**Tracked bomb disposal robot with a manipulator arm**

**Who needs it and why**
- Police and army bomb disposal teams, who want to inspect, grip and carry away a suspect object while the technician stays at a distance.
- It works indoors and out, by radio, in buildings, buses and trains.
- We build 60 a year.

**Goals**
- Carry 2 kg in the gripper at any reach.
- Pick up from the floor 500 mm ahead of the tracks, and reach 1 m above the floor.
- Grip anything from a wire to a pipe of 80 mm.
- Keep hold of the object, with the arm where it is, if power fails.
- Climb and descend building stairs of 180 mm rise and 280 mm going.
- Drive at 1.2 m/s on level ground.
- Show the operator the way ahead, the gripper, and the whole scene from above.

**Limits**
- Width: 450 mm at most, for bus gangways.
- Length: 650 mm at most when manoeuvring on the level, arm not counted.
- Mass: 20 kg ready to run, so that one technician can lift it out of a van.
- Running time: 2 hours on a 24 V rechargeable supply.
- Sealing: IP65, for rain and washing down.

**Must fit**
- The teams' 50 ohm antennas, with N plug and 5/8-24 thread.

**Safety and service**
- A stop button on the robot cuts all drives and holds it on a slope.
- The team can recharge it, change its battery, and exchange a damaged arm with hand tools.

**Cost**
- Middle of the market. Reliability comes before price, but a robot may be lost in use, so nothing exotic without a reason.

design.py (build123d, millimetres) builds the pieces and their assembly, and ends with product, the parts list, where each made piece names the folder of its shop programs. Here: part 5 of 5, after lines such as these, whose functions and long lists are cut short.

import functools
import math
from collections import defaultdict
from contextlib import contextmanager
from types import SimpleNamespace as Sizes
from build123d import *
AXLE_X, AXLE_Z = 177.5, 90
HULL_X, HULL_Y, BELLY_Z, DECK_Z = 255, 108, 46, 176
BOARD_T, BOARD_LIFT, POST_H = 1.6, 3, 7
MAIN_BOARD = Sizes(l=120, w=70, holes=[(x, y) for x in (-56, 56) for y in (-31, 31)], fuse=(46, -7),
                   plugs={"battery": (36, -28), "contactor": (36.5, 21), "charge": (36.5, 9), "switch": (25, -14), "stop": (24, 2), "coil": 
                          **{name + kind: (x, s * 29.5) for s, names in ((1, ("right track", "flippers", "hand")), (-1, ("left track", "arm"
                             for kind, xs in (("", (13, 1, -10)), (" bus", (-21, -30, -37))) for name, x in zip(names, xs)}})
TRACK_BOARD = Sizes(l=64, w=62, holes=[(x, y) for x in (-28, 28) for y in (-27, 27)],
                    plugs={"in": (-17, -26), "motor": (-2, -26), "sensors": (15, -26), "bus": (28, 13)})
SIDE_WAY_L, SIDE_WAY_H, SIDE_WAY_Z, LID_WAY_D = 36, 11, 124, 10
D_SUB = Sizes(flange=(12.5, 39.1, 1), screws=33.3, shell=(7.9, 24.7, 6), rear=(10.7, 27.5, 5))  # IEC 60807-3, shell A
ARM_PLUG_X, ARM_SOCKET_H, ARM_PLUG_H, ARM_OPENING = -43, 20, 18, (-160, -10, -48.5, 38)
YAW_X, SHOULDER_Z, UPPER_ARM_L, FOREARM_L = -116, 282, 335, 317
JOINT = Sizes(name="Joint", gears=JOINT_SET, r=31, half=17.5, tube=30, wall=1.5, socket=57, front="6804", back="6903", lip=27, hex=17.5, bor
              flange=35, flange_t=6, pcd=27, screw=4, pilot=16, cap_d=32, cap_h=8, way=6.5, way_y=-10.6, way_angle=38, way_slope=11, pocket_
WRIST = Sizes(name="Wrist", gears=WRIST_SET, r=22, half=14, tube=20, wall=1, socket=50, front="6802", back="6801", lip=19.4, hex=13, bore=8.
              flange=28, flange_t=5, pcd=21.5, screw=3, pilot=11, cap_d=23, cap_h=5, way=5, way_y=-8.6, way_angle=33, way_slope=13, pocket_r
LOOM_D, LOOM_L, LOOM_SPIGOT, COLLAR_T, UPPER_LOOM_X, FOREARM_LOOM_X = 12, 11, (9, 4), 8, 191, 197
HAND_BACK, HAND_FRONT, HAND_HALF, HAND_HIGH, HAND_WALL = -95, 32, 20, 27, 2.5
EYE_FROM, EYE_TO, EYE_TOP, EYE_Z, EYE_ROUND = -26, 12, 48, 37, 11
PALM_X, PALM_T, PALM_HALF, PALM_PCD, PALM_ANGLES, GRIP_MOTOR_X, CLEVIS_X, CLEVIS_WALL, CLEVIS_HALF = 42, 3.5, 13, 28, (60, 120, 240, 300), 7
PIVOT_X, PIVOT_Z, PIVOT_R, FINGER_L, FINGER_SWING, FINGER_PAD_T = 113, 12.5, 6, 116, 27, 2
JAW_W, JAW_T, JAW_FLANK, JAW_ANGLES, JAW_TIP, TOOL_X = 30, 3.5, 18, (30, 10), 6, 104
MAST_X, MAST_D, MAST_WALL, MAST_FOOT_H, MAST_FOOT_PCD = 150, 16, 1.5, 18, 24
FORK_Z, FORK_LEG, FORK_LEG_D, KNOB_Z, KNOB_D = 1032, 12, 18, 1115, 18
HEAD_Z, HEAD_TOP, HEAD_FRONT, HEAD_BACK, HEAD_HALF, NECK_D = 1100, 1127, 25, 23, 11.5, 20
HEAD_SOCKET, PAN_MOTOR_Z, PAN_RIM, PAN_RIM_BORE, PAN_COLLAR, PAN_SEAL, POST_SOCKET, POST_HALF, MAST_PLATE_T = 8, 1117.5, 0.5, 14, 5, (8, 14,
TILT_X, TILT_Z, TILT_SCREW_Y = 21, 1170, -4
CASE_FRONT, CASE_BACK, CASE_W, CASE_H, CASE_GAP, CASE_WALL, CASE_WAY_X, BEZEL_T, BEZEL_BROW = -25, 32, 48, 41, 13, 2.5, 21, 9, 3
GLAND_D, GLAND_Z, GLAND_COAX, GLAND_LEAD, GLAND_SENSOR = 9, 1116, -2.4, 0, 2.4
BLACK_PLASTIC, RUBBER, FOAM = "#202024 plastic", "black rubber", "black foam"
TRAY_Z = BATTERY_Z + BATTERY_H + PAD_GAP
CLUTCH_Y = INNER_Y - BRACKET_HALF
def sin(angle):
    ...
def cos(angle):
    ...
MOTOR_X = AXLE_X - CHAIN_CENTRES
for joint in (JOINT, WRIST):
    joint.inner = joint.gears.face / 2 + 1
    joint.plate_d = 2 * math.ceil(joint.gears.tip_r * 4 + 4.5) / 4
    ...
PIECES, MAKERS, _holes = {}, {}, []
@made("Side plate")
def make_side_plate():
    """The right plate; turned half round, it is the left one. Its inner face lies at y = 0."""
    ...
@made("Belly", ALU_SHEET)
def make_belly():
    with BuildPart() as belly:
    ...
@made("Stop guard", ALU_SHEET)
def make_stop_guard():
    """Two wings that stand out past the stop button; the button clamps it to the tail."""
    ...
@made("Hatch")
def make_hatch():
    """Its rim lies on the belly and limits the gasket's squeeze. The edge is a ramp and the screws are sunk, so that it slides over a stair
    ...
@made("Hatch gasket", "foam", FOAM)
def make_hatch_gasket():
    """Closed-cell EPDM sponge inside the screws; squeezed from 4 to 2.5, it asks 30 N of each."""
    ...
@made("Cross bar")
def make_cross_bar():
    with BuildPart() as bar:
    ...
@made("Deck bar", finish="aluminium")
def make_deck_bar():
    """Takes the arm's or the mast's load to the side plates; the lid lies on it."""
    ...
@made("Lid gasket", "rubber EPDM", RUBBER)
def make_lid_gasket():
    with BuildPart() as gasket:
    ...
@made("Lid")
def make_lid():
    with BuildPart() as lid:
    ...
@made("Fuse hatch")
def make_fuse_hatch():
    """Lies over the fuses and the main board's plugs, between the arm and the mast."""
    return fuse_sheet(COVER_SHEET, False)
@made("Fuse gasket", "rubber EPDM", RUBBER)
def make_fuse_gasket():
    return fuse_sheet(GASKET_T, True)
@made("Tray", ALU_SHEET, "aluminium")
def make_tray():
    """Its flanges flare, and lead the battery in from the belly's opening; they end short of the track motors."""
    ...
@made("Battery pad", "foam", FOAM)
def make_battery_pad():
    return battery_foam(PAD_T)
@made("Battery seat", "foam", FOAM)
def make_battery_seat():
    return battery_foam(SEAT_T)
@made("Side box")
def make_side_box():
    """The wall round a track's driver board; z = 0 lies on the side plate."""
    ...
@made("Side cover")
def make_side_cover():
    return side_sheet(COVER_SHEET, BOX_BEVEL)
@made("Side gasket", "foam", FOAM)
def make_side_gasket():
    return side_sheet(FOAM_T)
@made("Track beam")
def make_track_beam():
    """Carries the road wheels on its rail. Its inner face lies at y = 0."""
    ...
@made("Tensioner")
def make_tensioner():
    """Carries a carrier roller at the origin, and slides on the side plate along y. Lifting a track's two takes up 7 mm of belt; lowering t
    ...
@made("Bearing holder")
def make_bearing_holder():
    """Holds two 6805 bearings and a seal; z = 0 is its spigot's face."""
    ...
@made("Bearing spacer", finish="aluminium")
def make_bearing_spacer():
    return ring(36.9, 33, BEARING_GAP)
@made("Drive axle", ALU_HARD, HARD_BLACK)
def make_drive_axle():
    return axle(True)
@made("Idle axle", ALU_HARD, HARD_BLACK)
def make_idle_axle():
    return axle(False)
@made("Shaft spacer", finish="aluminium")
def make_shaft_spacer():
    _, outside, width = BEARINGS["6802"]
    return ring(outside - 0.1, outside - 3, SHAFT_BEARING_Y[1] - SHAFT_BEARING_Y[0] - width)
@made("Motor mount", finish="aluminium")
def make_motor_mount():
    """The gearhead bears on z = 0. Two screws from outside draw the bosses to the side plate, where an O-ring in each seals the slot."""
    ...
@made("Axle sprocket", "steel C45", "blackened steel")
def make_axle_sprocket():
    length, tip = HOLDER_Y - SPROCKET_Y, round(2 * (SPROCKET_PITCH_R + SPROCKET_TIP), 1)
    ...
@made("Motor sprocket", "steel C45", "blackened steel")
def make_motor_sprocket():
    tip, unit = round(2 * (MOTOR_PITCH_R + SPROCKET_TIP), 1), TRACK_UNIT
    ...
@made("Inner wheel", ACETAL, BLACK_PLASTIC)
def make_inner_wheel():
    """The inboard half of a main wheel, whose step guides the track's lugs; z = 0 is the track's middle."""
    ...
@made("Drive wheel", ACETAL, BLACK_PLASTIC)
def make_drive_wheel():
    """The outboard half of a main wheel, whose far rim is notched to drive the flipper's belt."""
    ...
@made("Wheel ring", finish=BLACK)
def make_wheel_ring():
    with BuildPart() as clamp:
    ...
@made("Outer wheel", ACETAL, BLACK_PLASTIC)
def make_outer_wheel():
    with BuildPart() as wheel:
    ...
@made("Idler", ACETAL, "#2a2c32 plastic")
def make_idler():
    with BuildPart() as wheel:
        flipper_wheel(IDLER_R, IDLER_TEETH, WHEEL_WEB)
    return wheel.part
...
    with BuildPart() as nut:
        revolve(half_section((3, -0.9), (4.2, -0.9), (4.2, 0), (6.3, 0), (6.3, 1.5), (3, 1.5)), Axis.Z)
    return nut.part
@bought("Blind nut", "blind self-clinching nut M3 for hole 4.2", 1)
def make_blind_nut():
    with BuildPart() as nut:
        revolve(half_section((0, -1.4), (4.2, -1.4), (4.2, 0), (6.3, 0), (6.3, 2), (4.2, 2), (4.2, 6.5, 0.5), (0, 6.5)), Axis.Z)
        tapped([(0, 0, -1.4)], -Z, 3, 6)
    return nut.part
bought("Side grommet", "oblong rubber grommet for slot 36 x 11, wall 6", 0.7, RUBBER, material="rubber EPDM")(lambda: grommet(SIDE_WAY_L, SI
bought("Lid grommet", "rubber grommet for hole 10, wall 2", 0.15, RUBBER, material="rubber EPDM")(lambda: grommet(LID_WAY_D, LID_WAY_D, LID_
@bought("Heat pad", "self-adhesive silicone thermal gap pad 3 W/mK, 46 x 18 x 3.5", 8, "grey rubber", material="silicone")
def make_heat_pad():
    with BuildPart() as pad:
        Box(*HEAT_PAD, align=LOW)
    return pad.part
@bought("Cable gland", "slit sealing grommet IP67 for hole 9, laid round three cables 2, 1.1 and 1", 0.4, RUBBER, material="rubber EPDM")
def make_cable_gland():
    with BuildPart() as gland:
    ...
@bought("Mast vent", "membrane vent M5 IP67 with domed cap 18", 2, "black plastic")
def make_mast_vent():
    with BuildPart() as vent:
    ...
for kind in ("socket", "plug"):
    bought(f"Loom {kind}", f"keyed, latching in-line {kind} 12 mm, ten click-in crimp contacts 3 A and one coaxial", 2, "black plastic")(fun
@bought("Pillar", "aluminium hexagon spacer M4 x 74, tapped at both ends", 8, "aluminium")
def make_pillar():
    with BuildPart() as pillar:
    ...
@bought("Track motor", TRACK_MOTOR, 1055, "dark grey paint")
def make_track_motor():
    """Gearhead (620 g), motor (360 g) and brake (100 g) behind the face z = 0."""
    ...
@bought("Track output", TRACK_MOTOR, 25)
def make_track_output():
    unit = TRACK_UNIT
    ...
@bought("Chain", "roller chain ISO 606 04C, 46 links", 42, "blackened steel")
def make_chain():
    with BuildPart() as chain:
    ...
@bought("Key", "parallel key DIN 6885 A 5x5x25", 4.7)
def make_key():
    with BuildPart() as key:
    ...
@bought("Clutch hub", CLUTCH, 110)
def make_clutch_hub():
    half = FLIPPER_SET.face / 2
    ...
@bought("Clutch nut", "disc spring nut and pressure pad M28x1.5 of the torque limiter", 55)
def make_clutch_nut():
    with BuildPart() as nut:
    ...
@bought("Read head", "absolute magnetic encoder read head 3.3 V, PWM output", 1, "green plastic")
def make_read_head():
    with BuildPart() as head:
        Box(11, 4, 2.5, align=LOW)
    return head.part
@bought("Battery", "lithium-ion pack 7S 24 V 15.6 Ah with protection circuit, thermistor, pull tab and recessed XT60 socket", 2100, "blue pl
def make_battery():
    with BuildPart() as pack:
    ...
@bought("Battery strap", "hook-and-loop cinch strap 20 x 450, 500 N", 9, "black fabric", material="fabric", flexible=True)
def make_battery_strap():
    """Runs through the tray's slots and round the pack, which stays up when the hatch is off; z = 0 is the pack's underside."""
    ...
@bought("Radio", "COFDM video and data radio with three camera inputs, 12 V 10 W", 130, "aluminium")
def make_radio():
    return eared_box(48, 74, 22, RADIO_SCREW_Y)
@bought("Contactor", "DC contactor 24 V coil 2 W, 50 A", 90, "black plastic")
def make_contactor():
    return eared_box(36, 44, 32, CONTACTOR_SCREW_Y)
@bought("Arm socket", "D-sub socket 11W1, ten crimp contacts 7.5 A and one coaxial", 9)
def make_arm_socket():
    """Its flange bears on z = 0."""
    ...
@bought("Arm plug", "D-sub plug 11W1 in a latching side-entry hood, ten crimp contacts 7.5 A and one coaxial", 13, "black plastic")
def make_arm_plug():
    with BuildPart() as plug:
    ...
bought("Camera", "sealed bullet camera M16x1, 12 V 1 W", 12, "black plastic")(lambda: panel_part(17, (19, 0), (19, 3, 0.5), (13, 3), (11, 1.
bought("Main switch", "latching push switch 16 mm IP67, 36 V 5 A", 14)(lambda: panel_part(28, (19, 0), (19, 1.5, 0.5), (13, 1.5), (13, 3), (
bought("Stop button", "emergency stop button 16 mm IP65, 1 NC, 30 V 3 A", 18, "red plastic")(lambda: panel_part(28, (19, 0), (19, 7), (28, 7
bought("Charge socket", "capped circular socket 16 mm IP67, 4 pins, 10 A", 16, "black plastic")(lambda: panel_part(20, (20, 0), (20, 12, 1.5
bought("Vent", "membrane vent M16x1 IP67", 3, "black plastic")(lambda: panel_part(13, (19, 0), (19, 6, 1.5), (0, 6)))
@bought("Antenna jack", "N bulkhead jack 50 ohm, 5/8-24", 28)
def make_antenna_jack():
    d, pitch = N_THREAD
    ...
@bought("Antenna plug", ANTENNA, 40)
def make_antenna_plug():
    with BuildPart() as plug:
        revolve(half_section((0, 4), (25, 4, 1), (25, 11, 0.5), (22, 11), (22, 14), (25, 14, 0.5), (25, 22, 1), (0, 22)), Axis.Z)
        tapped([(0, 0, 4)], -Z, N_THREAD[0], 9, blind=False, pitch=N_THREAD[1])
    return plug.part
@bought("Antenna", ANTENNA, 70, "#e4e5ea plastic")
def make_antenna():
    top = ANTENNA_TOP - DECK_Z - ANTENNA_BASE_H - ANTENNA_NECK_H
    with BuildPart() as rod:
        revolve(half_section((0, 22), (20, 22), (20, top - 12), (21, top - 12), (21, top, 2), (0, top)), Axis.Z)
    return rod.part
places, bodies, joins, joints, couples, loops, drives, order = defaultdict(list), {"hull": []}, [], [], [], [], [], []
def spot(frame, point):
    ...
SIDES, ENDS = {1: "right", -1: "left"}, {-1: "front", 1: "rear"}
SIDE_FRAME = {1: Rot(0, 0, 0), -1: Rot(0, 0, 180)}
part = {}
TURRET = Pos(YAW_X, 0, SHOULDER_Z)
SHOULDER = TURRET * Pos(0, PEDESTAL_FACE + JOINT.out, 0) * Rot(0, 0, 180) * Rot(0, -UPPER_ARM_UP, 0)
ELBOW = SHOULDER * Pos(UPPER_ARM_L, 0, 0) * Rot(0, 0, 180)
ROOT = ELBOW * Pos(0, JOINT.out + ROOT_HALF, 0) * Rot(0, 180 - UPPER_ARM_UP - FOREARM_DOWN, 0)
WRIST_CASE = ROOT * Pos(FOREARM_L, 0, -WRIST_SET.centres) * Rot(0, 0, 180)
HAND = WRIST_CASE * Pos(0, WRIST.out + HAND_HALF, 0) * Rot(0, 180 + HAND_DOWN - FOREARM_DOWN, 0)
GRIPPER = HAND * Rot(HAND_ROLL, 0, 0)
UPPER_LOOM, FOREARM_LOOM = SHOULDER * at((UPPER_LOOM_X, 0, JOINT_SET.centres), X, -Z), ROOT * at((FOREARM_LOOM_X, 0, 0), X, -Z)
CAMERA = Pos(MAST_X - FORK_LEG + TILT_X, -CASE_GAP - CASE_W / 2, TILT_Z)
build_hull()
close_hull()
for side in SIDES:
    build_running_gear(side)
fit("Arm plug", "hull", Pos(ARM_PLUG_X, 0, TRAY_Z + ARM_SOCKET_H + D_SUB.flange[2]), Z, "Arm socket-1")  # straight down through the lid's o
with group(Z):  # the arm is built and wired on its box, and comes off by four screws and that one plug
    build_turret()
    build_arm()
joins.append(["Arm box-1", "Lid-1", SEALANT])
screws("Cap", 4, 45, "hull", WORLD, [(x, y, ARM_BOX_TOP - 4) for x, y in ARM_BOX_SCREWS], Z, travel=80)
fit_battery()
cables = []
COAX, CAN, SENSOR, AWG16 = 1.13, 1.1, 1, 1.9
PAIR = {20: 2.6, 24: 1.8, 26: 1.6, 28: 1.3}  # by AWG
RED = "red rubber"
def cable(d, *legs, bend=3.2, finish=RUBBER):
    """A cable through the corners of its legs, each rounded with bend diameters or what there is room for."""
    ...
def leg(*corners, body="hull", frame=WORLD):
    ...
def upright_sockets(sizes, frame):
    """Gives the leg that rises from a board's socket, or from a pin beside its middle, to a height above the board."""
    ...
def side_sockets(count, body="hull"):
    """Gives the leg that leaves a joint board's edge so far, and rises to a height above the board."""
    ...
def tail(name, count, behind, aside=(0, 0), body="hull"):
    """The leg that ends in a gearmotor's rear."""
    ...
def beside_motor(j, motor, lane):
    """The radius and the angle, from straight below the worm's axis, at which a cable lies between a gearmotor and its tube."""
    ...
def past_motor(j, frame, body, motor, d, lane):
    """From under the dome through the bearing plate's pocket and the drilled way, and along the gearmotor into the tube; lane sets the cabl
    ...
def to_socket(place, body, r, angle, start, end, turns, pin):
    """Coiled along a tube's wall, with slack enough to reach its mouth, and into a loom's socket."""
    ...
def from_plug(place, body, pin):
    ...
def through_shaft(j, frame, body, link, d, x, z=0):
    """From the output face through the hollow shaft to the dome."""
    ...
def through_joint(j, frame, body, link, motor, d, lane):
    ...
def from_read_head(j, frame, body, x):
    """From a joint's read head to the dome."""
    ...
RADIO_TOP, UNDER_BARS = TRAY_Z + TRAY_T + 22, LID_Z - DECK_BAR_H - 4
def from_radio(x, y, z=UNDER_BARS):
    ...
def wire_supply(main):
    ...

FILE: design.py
def wire_tracks(main):
    for count, (side, frame) in enumerate(SIDE_FRAME.items()):
        board = upright_sockets(TRACK_BOARD, places["Track board"][count])

        def from_box(name, height, pin, x, *corners):
            """Over to the grommet at x, and on through corners (y, z) inside the hull."""
            return board(name, height, pin) + leg(*[(x, y, z) for y, z in ((HULL_Y + BOARD_LIFT + BOARD_T + height, SIDE_WAY_Z + 1), *corners)], frame=frame)

        for pin, colour in ((-2.5, RUBBER), (2.5, RED)):
            cable(AWG16, from_box("in", 27, pin, -12 + 0.8 * pin, (90 + pin, SIDE_WAY_Z + 1), (90 + pin, 150)), leg((30, side * (80 + pin), 156)), main(f"{SIDES[side]} track", 27, pin)[::-1], finish=colour)
        cable(PAIR[24], from_box("bus", 16, 0, 12, (82, SIDE_WAY_Z + 1), (82, 146)), main(f"{SIDES[side]} track bus", 17)[::-1])
        for name, d, height, pin, x, lane in (*[("motor", AWG16, 27, pin, pin - 2.5, pin) for pin in (-3.5, 0, 3.5)], ("sensors", 2.6, 20, 0, 5.5, 7)):
            under = [(72 + lane / 2, 80, 58 + lane / 2), (72 + lane / 2, -72, 58 + lane / 2), (MOTOR_X + lane, -72, AXLE_Z)]
            cable(d, from_box(name, height, pin, x, (84, SIDE_WAY_Z + 1), (84, 58 + lane / 2)), leg(*under, frame=frame), tail("Track", count, 0, (lane, 0))[1:])


def wire_tray_board(main, board, name, d):
    cable(d, main(name, 25), board("in", 8, 25)[::-1])
    cable(CAN, main(f"{name} bus", 12), board("bus", 6, 12)[::-1])


def wire_flippers(main, board):
    wire_tray_board(main, board, "flippers", PAIR[20])
    cable(PAIR[24], board("motor a", 7, 16), leg((-38, CLUTCH_Y, 145)), tail("Flipper", 0, 15))
    cable(PAIR[24], board("motor b", 7, 15), leg((41, 68, 144), (41, -CLUTCH_Y, 144)), tail("Flipper", 1, 14))
    for count, (axis, path) in enumerate((("a", [(-156, 52, 116), (-156, 52, 148)]), ("b", [(156, -50, 116), (156, -50, 148), (140, 50, 148)]))):
        cable(SENSOR, leg((5.5, 0, 1.25), (21.5, 0, 1.25), frame=places["Read head"][count]), leg(*path), board(f"sensor {axis}", 5, 19)[::-1])


def wire_mast(main, board):
    wire_tray_board(main, board, "mast", PAIR[24])

    def to_mast(k, x, y):
        """Forward and back in a loop that lets the lid be lifted, and up the tube; k is the cable's place in the bundle."""
        z = UNDER_BARS - 2.2 * (k % 2)
        return leg((-95 - k, -68 - k, z), (-95 - k, -46 + k, z), (MAST_X - 2 * k, -46 + k, z), *[(MAST_X + x * share, y * share, height) for share, height in ((0.6, z), (0.6, FORK_Z - 20), (1, FORK_Z + 14))])

    def to_camera(lane, *corners):
        """Up the rear leg, and from gland to gland in a loop beside the head that is long enough for half a turn each way."""
        rear, front, side = MAST_X + FORK_LEG, MAST_X - FORK_LEG - POST_HALF, HEAD_HALF + 9
        way = [(CASE_WAY_X + lane, CASE_W / 2 + 28 + lane, z) for z in (17 + lane, 0)]
        rise = leg((rear - 2.4, lane, FORK_Z + 21), (rear, lane, FORK_Z + 50), (rear + lane, -1, HEAD_Z), (rear + lane, -1, GLAND_Z))
        slack = leg((rear + lane, side, GLAND_Z), (rear + lane, side, HEAD_Z - lane), (front - lane, side, HEAD_Z - lane)) + leg((front - lane, side, TILT_Z + way[0][2]), body="mast head")
        return rise + slack + leg(*way, (CASE_WAY_X + lane, *corners[0][1:]), *corners, body="mast camera", frame=CAMERA)

    tilt_rear, tilt_side = CASE_W / 2 - MOTOR_L["Tilt"], MOTOR_D["Tilt"] / 2 - 0.5
    cable(PAIR[28], board("motor a", 7, 25), to_mast(0, -4.6, -1), tail("Pan", 0, 2.5, (3.6, -1)))
    cable(SENSOR, board("sensor a", 5, 22.5), to_mast(1, -4.6, 1.5), tail("Pan", 0, 2.5, (3.6, 1.5)))
    cable(2, board("motor b", 9, 25), to_mast(2, 4, 0), to_camera(GLAND_LEAD, (tilt_side, tilt_rear + 5, 0)), bend=4)
    cable(SENSOR, board("sensor b", 11, 22.5), to_mast(3, 2.5, 3.2), to_camera(GLAND_SENSOR, (tilt_side, tilt_rear + 2, 0)), bend=6)
    cable(COAX, from_radio(10, -28), leg((-60, -72, UNDER_BARS)), to_mast(4, 2.5, -3.2), to_camera(GLAND_COAX, (-16, tilt_rear - 3, 0), (-16, -7, 0)), bend=6)

def wire_arm(main, turret, hand):
    flange = TRAY_Z + ARM_SOCKET_H

    def to_arm_socket(x, y, pin):
        """Down to the tray at (x, y), and up into the arm's socket."""
        return leg((x, y, UNDER_BARS - 4), (x, y, TRAY_Z + 4.5), *[(ARM_PLUG_X, pin, z) for z in (TRAY_Z + 4.5, flange - D_SUB.rear[2])])

    def slack(pin, y):
        """From the arm's plug forward and back under the deck: the arm can be laid beside its opening, and unplugged."""
        return leg(*[(x, side, UNDER_BARS - 2) for x, side in ((ARM_PLUG_X - 7.5, pin), (-100, pin), (-140, y), (-225, y), (-225, y / 5))])

    def up_pedestal(lane, y=0, z=UNDER_BARS - 2):
        return leg((YAW_X - lane, y, z)) + leg((-lane, y, -60), (-lane, y, y), body="turret", frame=TURRET)

    def from_turret(name, lane, y, z):
        """From the arm box's board, down through the lid and up the pedestal."""
        return turret(name, 8, 9)[:2] + leg((-62, y, 190), (-83, y, 186), (-83, y, z)) + up_pedestal(lane, 0 if lane else -2.5, z)

    def shoulder(d, lane):
        return through_joint(JOINT, SHOULDER, "upper arm", "turret", "Shoulder", d, lane)

    def upper_socket(d, lane):
        r, angle = beside_motor(JOINT, "Shoulder", lane)
        return shoulder(d, lane) + to_socket(UPPER_LOOM, "upper arm", r, -angle, -56 - lane, -26 - lane, 2.5, 270 + 22 * lane)

    def upper_plug(lane):
        return from_plug(UPPER_LOOM, "upper arm", 270 + 22 * lane)

    def to_hand(d, start, lane, wrist_lane, end):
        """One lead in each gearbox's loom."""
        cable(d, start, up_pedestal(lane), upper_socket(d, lane), bend=3)
        elbow_lane = lane + 2.7
        forearm = leg((0, 0, elbow_lane), (FOREARM_LOOM_X - 97, 0, elbow_lane), body="forearm", frame=ROOT) + to_socket(FOREARM_LOOM, "forearm", 7.8, 0, 1.3 * elbow_lane - 88, 1.3 * elbow_lane - 27, 4, 120 + 30 * elbow_lane)
        cable(d, upper_plug(lane), through_joint(JOINT, ELBOW, "upper arm", "forearm", "Elbow", d, elbow_lane)[::-1], forearm, bend=3)
        cable(d, from_plug(FOREARM_LOOM, "forearm", 120 + 30 * elbow_lane), wrist(d, wrist_lane), end, bend=3)

    def wrist(d, lane):
        return through_joint(WRIST, WRIST_CASE, "forearm", "hand", "Wrist", d, lane)[::-1]

    def in_hand(*corners):
        return leg(*corners, body="hand", frame=HAND)

    def over_bulkhead(x, z, name):
        """From the wrist's shaft up and across the box, and down to a socket."""
        down = hand(name, 5.2, z + HAND_HIGH - HAND_WALL - POST_H - BOARD_T)
        return in_hand((x, -12, 0), (x, -12, z)) + down[::-1]

    rise = UNDER_BARS - 4 - TRAY_Z - 6 - BOARD_T
    for name, d, x, y, pin in (("arm", PAIR[20], -30, -24, -8), ("arm bus", CAN, -29, -19, -4), ("hand", PAIR[24], -30, 24, 8), ("hand bus", CAN, -29, 19, 4)):
        cable(d, main(name, rise), to_arm_socket(x, y, pin), bend=3)
    cable(COAX, from_radio(17, 20, UNDER_BARS - 4), to_arm_socket(-55, 20, 0))
    cable(PAIR[20], slack(-5, -38), leg((-88, 8, UNDER_BARS - 2), (-88, 8, 182), (-72, -8, 186)), turret("in", 17, 9)[1::-1], bend=3)
    cable(CAN, slack(-2.5, -34), leg((-92, 11, UNDER_BARS - 2), (-92, 11, 179), (-62, 1, 190)), turret("bus", 8, 9)[1::-1])
    cable(PAIR[26], turret("motor a", 6, 14), leg((2, -12, 187)), tail("Arm", 0, 7))
    cable(SENSOR, leg((5.5, 0, 1.25), (16, 0, 1.25), frame=places["Read head"][2]), leg((-80, -6, 180), (-44, -4, 180)), turret("sensor a", 13, 9)[1::-1])
    cable(PAIR[24], from_turret("motor b", 2.5, 2, 162), shoulder(PAIR[24], 2.5), tail("Shoulder", 0, 8, body="upper arm"))
    cable(PAIR[26], from_turret("motor c", 0.6, -1, 160), upper_socket(PAIR[26], 0.6))
    cable(PAIR[26], upper_plug(0.6), tail("Elbow", 0, 6, body="upper arm"))
    cable(SENSOR, from_turret("sensor b", 0, -4, 164), through_shaft(JOINT, SHOULDER, "upper arm", "turret", SENSOR, 0, -2.5), from_read_head(JOINT, SHOULDER, "upper arm", 0)[::-1])
    cable(SENSOR, from_turret("sensor c", 4, 4.5, 164), upper_socket(SENSOR, 4))
    cable(SENSOR, upper_plug(4), past_motor(JOINT, ELBOW, "upper arm", "Elbow", SENSOR, 3.2)[::-1], from_read_head(JOINT, ELBOW, "upper arm", 3.2)[::-1])
    to_hand(PAIR[24], slack(4.5, 38), -1.3, 1, over_bulkhead(-1, 20, "in"))
    to_hand(CAN, slack(2.2, 34), -2.9, -0.75, over_bulkhead(0.8, 17.5, "bus"))
    to_hand(COAX, slack(0, 30), -4.1, -2.3, in_hand((2.3, -12, 0), (2.3, -12, 24), (-16, 0, EYE_Z), (EYE_TO - 17, 0, EYE_Z)))
    cable(PAIR[28], tail("Wrist", 0, 8, body="forearm")[::-1], wrist(PAIR[28], 2.4), over_bulkhead(-2.6, 16, "motor c"), bend=3)
    cable(SENSOR, from_read_head(WRIST, WRIST_CASE, "forearm", 0), through_shaft(WRIST, WRIST_CASE, "forearm", "hand", SENSOR, 0, -2.2)[::-1], over_bulkhead(-4, 14, "sensor c"))
    cable(PAIR[28], hand("brake", 5.5, 31), in_hand((-88, 16, 15), (-88, 0, 5)), tail("Roll", 0, 0, (0, 5), "hand")[1:])
    for name, d, k in (("motor", PAIR[28], 0), ("sensor", SENSOR, 1)):
        cable(d, hand(f"{name} a", 3.2, 12 + 4 * k), in_hand((-88, 13.7, 4 * k - 4)), tail("Roll", 0, 6, (0, 4 * k - 4), "hand"))
        coil = [(-8.5 + 1.3 * k + 0.36 * n, 8.8 * cos(90 + 45 * n), 8.8 * sin(90 + 45 * n)) for n in range(14)]
        into_spindle = [(x, y, 1.6 * k - 0.8) for x, y in ((-2, 7.3), (3, 7.3), (GRIP_MOTOR_X - MOTOR_L["Grip"], 5.5))]
        cable(d, hand(f"{name} b", 3.2, 31.2 - 2 * k), in_hand((coil[0][0], 13.7, 15.3 - 2 * k), *coil[:7]), leg(*coil[7:], *into_spindle, body="gripper", frame=GRIPPER), bend=6)


main_board = upright_sockets(MAIN_BOARD, places["Main board"][0])
wire_supply(main_board)
wire_tracks(main_board)
wire_flippers(main_board, side_sockets(0))
wire_mast(main_board, side_sockets(1))
wire_arm(main_board, side_sockets(2), side_sockets(3, "hand"))


def copies(name):
    return [place * MAKERS[name]() for place in places[name]]


def listed(name):
    """A piece's line in the parts list, with its threads."""
    entry = dict(PIECES[name])
    if "bought" not in entry or "grams" in entry:
        threads = [h for h in MAKERS[name]().holes if h.kind in ("tap", "thread")]
        if threads:
            entry["threads"] = [{"male": h.kind == "thread", "d": h.d, "pitch": h.pitch, "from": tuple(h.at), "to": tuple(h.at - h.way * h.depth)} for h in threads]
    return entry


if __name__ == "__main__":
    assembly = Compound(children=[
        *copies("Side plate"),  # Side plate
        *copies("Belly"),  # Belly
        *copies("Stop guard"),  # Stop guard
        *copies("Hatch"),  # Hatch
        *copies("Hatch gasket"),  # Hatch gasket
        *copies("Cross bar"),  # Cross bar
        *copies("Deck bar"),  # Deck bar
        *copies("Lid gasket"),  # Lid gasket
        *copies("Lid"),  # Lid
        *copies("Fuse hatch"),  # Fuse hatch
        *copies("Fuse gasket"),  # Fuse gasket
        *copies("Tray"),  # Tray
        *copies("Battery pad"),  # Battery pad
        *copies("Battery seat"),  # Battery seat
        *copies("Side box"),  # Side box
        *copies("Side cover"),  # Side cover
        *copies("Side gasket"),  # Side gasket
        *copies("Track beam"),  # Track beam
        *copies("Tensioner"),  # Tensioner
        *copies("Bearing holder"),  # Bearing holder
        *copies("Bearing spacer"),  # Bearing spacer
        *copies("Drive axle"),  # Drive axle
        *copies("Idle axle"),  # Idle axle
        *copies("Shaft spacer"),  # Shaft spacer
        *copies("Motor mount"),  # Motor mount
        *copies("Axle sprocket"),  # Axle sprocket
        *copies("Motor sprocket"),  # Motor sprocket
        *copies("Inner wheel"),  # Inner wheel
        *copies("Drive wheel"),  # Drive wheel
        *copies("Wheel ring"),  # Wheel ring
        *copies("Outer wheel"),  # Outer wheel
        *copies("Idler"),  # Idler
        *copies("Roller axle"),  # Roller axle
        *copies("Carrier axle"),  # Carrier axle
        *copies("Roller spacer"),  # Roller spacer
        *copies("Road wheel"),  # Road wheel
        *copies("Carrier roller"),  # Carrier roller
        *copies("Main cord"),  # Main cord
        *copies("Flipper cord"),  # Flipper cord
        *copies("Main track"),  # Main track
        *copies("Flipper track"),  # Flipper track
        *copies("Flipper shaft"),  # Flipper shaft
        *copies("Flipper hub"),  # Flipper hub
        *copies("Flipper plate"),  # Flipper plate
        *copies("Belt guide"),  # Belt guide
        *copies("Idler axle"),  # Idler axle
        *copies("Spacer ring"),  # Spacer ring
        *copies("Hub cap"),  # Hub cap
        *copies("Hull worm"),  # Hull worm
        *copies("Joint worm"),  # Joint worm
        *copies("Wrist worm"),  # Wrist worm
        *copies("Flipper wheel"),  # Flipper wheel
        *copies("Yaw wheel"),  # Yaw wheel
        *copies("Joint wheel"),  # Joint wheel
        *copies("Wrist wheel"),  # Wrist wheel
        *copies("Yaw hub"),  # Yaw hub
        *copies("Joint hub"),  # Joint hub
        *copies("Wrist hub"),  # Wrist hub
        *copies("Worm bracket"),  # Worm bracket
        *copies("Flipper bracket"),  # Flipper bracket
        *copies("Joint cap"),  # Joint cap
        *copies("Wrist cap"),  # Wrist cap
        *copies("Motor flange"),  # Motor flange
        *copies("Small flange"),  # Small flange
        *copies("Arm box"),  # Arm box
        *copies("Yaw housing"),  # Yaw housing
        *copies("Pedestal"),  # Pedestal
        *copies("Joint housing"),  # Joint housing
        *copies("Joint shaft"),  # Joint shaft
        *copies("Joint plate"),  # Joint plate
        *copies("Joint cover"),  # Joint cover
        *copies("Wrist housing"),  # Wrist housing
        *copies("Wrist shaft"),  # Wrist shaft
        *copies("Wrist plate"),  # Wrist plate
        *copies("Wrist cover"),  # Wrist cover
        *copies("Upper tube"),  # Upper tube
        *copies("Forearm tube"),  # Forearm tube
        *copies("Upper collar"),  # Upper collar
        *copies("Forearm collar"),  # Forearm collar
        *copies("Forearm root"),  # Forearm root
        *copies("Hand box"),  # Hand box
        *copies("Hand cover"),  # Hand cover
        *copies("Hand gasket"),  # Hand gasket
        *copies("Roll cap"),  # Roll cap
        *copies("Roll spacer"),  # Roll spacer
        *copies("Roll spindle"),  # Roll spindle
        *copies("Gripper body"),  # Gripper body
        *copies("Grip screw"),  # Grip screw
        *copies("Grip nut"),  # Grip nut
        *copies("Finger"),  # Finger
        *copies("Finger pad"),  # Finger pad
        *copies("Tip pad"),  # Tip pad
        *copies("Mast foot"),  # Mast foot
        *copies("Mast plate"),  # Mast plate
        *copies("Mast tube"),  # Mast tube
        *copies("Mast fork"),  # Mast fork
        *copies("Pan housing"),  # Pan housing
        *copies("Pan flange"),  # Pan flange
        *copies("Pan spindle"),  # Pan spindle
        *copies("Pan post"),  # Pan post
        *copies("Camera case"),  # Camera case
        *copies("Camera cover"),  # Camera cover
        *copies("Tilt plate"),  # Tilt plate
        *copies("Camera bezel"),  # Camera bezel
        *copies("Antenna base"),  # Antenna base
        *copies("Antenna neck"),  # Antenna neck
        *copies("Main board"),  # Main board
        *copies("Track board"),  # Track board
        *copies("Joint board"),  # Joint board
        *copies("Flipper motor"),  # Flipper motor
        *copies("Flipper output"),  # Flipper output
        *copies("Shoulder motor"),  # Shoulder motor
        *copies("Shoulder output"),  # Shoulder output
        *copies("Elbow motor"),  # Elbow motor
        *copies("Elbow output"),  # Elbow output
        *copies("Arm motor"),  # Arm motor
        *copies("Arm output"),  # Arm output
        *copies("Roll motor"),  # Roll motor
        *copies("Roll output"),  # Roll output
        *copies("Wrist motor"),  # Wrist motor
        *copies("Wrist output"),  # Wrist output
        *copies("Grip motor"),  # Grip motor
        *copies("Grip output"),  # Grip output
        *copies("Pan motor"),  # Pan motor
        *copies("Pan output"),  # Pan output
        *copies("Tilt motor"),  # Tilt motor
        *copies("Tilt output"),  # Tilt output
        *copies("Bearing 719-6 outer"),  # Bearing 719-6 outer
        *copies("Bearing 719-6 inner"),  # Bearing 719-6 inner
        *copies("Bearing 688 outer"),  # Bearing 688 outer
        *copies("Bearing 688 inner"),  # Bearing 688 inner
        *copies("Bearing 6801 outer"),  # Bearing 6801 outer
        *copies("Bearing 6801 inner"),  # Bearing 6801 inner
        *copies("Bearing 6802 outer"),  # Bearing 6802 outer
        *copies("Bearing 6802 inner"),  # Bearing 6802 inner
        *copies("Bearing 6902 outer"),  # Bearing 6902 outer
        *copies("Bearing 6902 inner"),  # Bearing 6902 inner
        *copies("Bearing 6903 outer"),  # Bearing 6903 outer
        *copies("Bearing 6903 inner"),  # Bearing 6903 inner
        *copies("Bearing 6804 outer"),  # Bearing 6804 outer
        *copies("Bearing 6804 inner"),  # Bearing 6804 inner
        *copies("Bearing 6805 outer"),  # Bearing 6805 outer
        *copies("Bearing 6805 inner"),  # Bearing 6805 inner
        *copies("Bearing 7900 outer"),  # Bearing 7900 outer
        *copies("Bearing 7900 inner"),  # Bearing 7900 inner
        *copies("Bearing 6000 outer"),  # Bearing 6000 outer
        *copies("Bearing 6000 inner"),  # Bearing 6000 inner
        *copies("Bearing RB3010 outer"),  # Bearing RB3010 outer
        *copies("Bearing RB3010 inner"),  # Bearing RB3010 inner
        *copies("Thrust bearing outer"),  # Thrust bearing outer
        *copies("Thrust bearing inner"),  # Thrust bearing inner
        *copies("Circlip 12"),  # Circlip 12
        *copies("Circlip 17"),  # Circlip 17
        *copies("Circlip 20"),  # Circlip 20
        *copies("Circlip 22"),  # Circlip 22
        *copies("Circlip 25"),  # Circlip 25
        *copies("Dowel 3x8"),  # Dowel 3x8
        *copies("Dowel 3x12"),  # Dowel 3x12
        *copies("Dowel 4x12"),  # Dowel 4x12
        *copies("Dowel 5x26"),  # Dowel 5x26
        *copies("Grip pin"),  # Grip pin
        *copies("Joint O-ring"),  # Joint O-ring
        *copies("Joint seal"),  # Joint seal
        *copies("Hub washer 17"),  # Hub washer 17
        *copies("Tolerance ring 28"),  # Tolerance ring 28
        *copies("Shim 17"),  # Shim 17
        *copies("Magnet ring 17"),  # Magnet ring 17
        *copies("Wrist O-ring"),  # Wrist O-ring
        *copies("Wrist seal"),  # Wrist seal
        *copies("Hub washer 12"),  # Hub washer 12
        *copies("Tolerance ring 18"),  # Tolerance ring 18
        *copies("Shim 12"),  # Shim 12
        *copies("Magnet ring 12"),  # Magnet ring 12
        *copies("Pan seal"),  # Pan seal
        *copies("Mount O-ring"),  # Mount O-ring
        *copies("Grip O-ring"),  # Grip O-ring
        *copies("Magnet ring 25"),  # Magnet ring 25
        *copies("Magnet ring 40"),  # Magnet ring 40
        *copies("Axle seal"),  # Axle seal
        *copies("Yaw seal"),  # Yaw seal
        *copies("Yaw washer"),  # Yaw washer
        *copies("Shaft seal"),  # Shaft seal
        *copies("Thrust washer"),  # Thrust washer
        *copies("Board spacer"),  # Board spacer
        *copies("Roller shim"),  # Roller shim
        *copies("Axle washer"),  # Axle washer
        *copies("Washer M5"),  # Washer M5
        *copies("Board post"),  # Board post
        *copies("Standoff"),  # Standoff
        *copies("Socket standoff"),  # Socket standoff
        *copies("Panel nut"),  # Panel nut
        *copies("Yaw nut"),  # Yaw nut
        *copies("Stud"),  # Stud
        *copies("Clinch nut"),  # Clinch nut
        *copies("Blind nut"),  # Blind nut
        *copies("Side grommet"),  # Side grommet
        *copies("Lid grommet"),  # Lid grommet
        *copies("Heat pad"),  # Heat pad
        *copies("Cable gland"),  # Cable gland
        *copies("Mast vent"),  # Mast vent
        *copies("Loom socket"),  # Loom socket
        *copies("Loom plug"),  # Loom plug
        *copies("Pillar"),  # Pillar
        *copies("Track motor"),  # Track motor
        *copies("Track output"),  # Track output
        *copies("Chain"),  # Chain
        *copies("Key"),  # Key
        *copies("Clutch hub"),  # Clutch hub
        *copies("Clutch nut"),  # Clutch nut
        *copies("Read head"),  # Read head
        *copies("Battery"),  # Battery
        *copies("Battery strap"),  # Battery strap
        *copies("Radio"),  # Radio
        *copies("Contactor"),  # Contactor
        *copies("Arm socket"),  # Arm socket
        *copies("Arm plug"),  # Arm plug
        *copies("Camera"),  # Camera
        *copies("Main switch"),  # Main switch
        *copies("Stop button"),  # Stop button
        *copies("Charge socket"),  # Charge socket
        *copies("Vent"),  # Vent
        *copies("Antenna jack"),  # Antenna jack
        *copies("Antenna plug"),  # Antenna plug
        *copies("Antenna"),  # Antenna
        *copies("Cap screw M4x10"),  # Cap screw M4x10
        *copies("Sunk screw M5x12"),  # Sunk screw M5x12
        *copies("Set screw M4x5"),  # Set screw M4x5
        *copies("Cap screw M5x16"),  # Cap screw M5x16
        *copies("Cap screw M3x10"),  # Cap screw M3x10
        *copies("Cap screw M5x12"),  # Cap screw M5x12
        *copies("Cap screw M3x12"),  # Cap screw M3x12
        *copies("Button screw M3x10"),  # Button screw M3x10
        *copies("Button screw M5x10"),  # Button screw M5x10
        *copies("Set screw M3x6"),  # Set screw M3x6
        *copies("Set screw M4x8"),  # Set screw M4x8
        *copies("Cap screw M2.5x8"),  # Cap screw M2.5x8

        *copies("Sunk screw M3x8"),  # Sunk screw M3x8
        *copies("Sunk screw M3x12"),  # Sunk screw M3x12
        *copies("Sunk screw M4x12"),  # Sunk screw M4x12
        *copies("Button screw M3x8"),  # Button screw M3x8
        *copies("Cap screw M3x6"),  # Cap screw M3x6
        *copies("Button screw M4x8"),  # Button screw M4x8
        *copies("Cap screw M1.6x5"),  # Cap screw M1.6x5
        *copies("Sunk screw M3x10"),  # Sunk screw M3x10
        *copies("Button screw M2.5x8"),  # Button screw M2.5x8
        *copies("Cap screw M2.5x10"),  # Cap screw M2.5x10
        *copies("Set screw M3x5"),  # Set screw M3x5
        *copies("Cap screw M4x16"),  # Cap screw M4x16
        *copies("Sunk screw M4x10"),  # Sunk screw M4x10
        *copies("Tapping screw 2.9x16"),  # Tapping screw 2.9x16
        *copies("Button screw M3x4"),  # Button screw M3x4
        *copies("Sunk screw M3x6"),  # Sunk screw M3x6
        *copies("Cap screw M3x16"),  # Cap screw M3x16
        *copies("Cap screw M4x30"),  # Cap screw M4x30
        *copies("Cap screw M4x25"),  # Cap screw M4x25
        *copies("Cap screw M3x8"),  # Cap screw M3x8
        *copies("Cap screw M4x45"),  # Cap screw M4x45
    ])

    product = {
        "name": "Tracked bomb disposal robot",
        "yearly": 60,
        "pieces": {name: listed(name) for name in places},
        "bodies": bodies,
        "joins": joins,
        "joints": joints,
        "loops": loops,
        "couples": couples,
        "drives": drives,
        "tools": [{"on": "Gripper body-1", "at": tuple(spot(GRIPPER, (PIVOT_X + TOOL_X, 0, 0))), "payload_kg": 2}],
        "rolls": {"along": [-1, 0, 0], "wheels": [[f"{SIDES[side]} track", part["drive wheel", side]] for side in SIDES], "driven_by": "left track"},
        "cables": cables,
        "order": order,
        "show": [
            {"move": {"front flippers": -25, "rear flippers": -12, "mast pan": 35, "mast tilt": -35, "grip": 3.5, "left track": 120, "right track": 120}, "seconds": 1.3},
            {"move": {"shoulder": 15, "elbow": -3, "wrist pitch": -3, "wrist roll": 70, "mast pan": 0}, "seconds": 1.3},
            {"move": {"grip": 0}, "seconds": 0.6},
            {"move": {"shoulder": -35, "elbow": -20, "wrist pitch": -35, "mast tilt": 30}, "seconds": 1.3},
            {"move": {"yaw": 60, "wrist roll": -110, "mast pan": 50, "front flippers": 40, "rear flippers": 30, "left track": -120, "right track": -120}, "seconds": 1.6},
        ],
        "spec": {"grams": 20000, "volts": 24, "ip": 65, "run_hours": 2},
    }
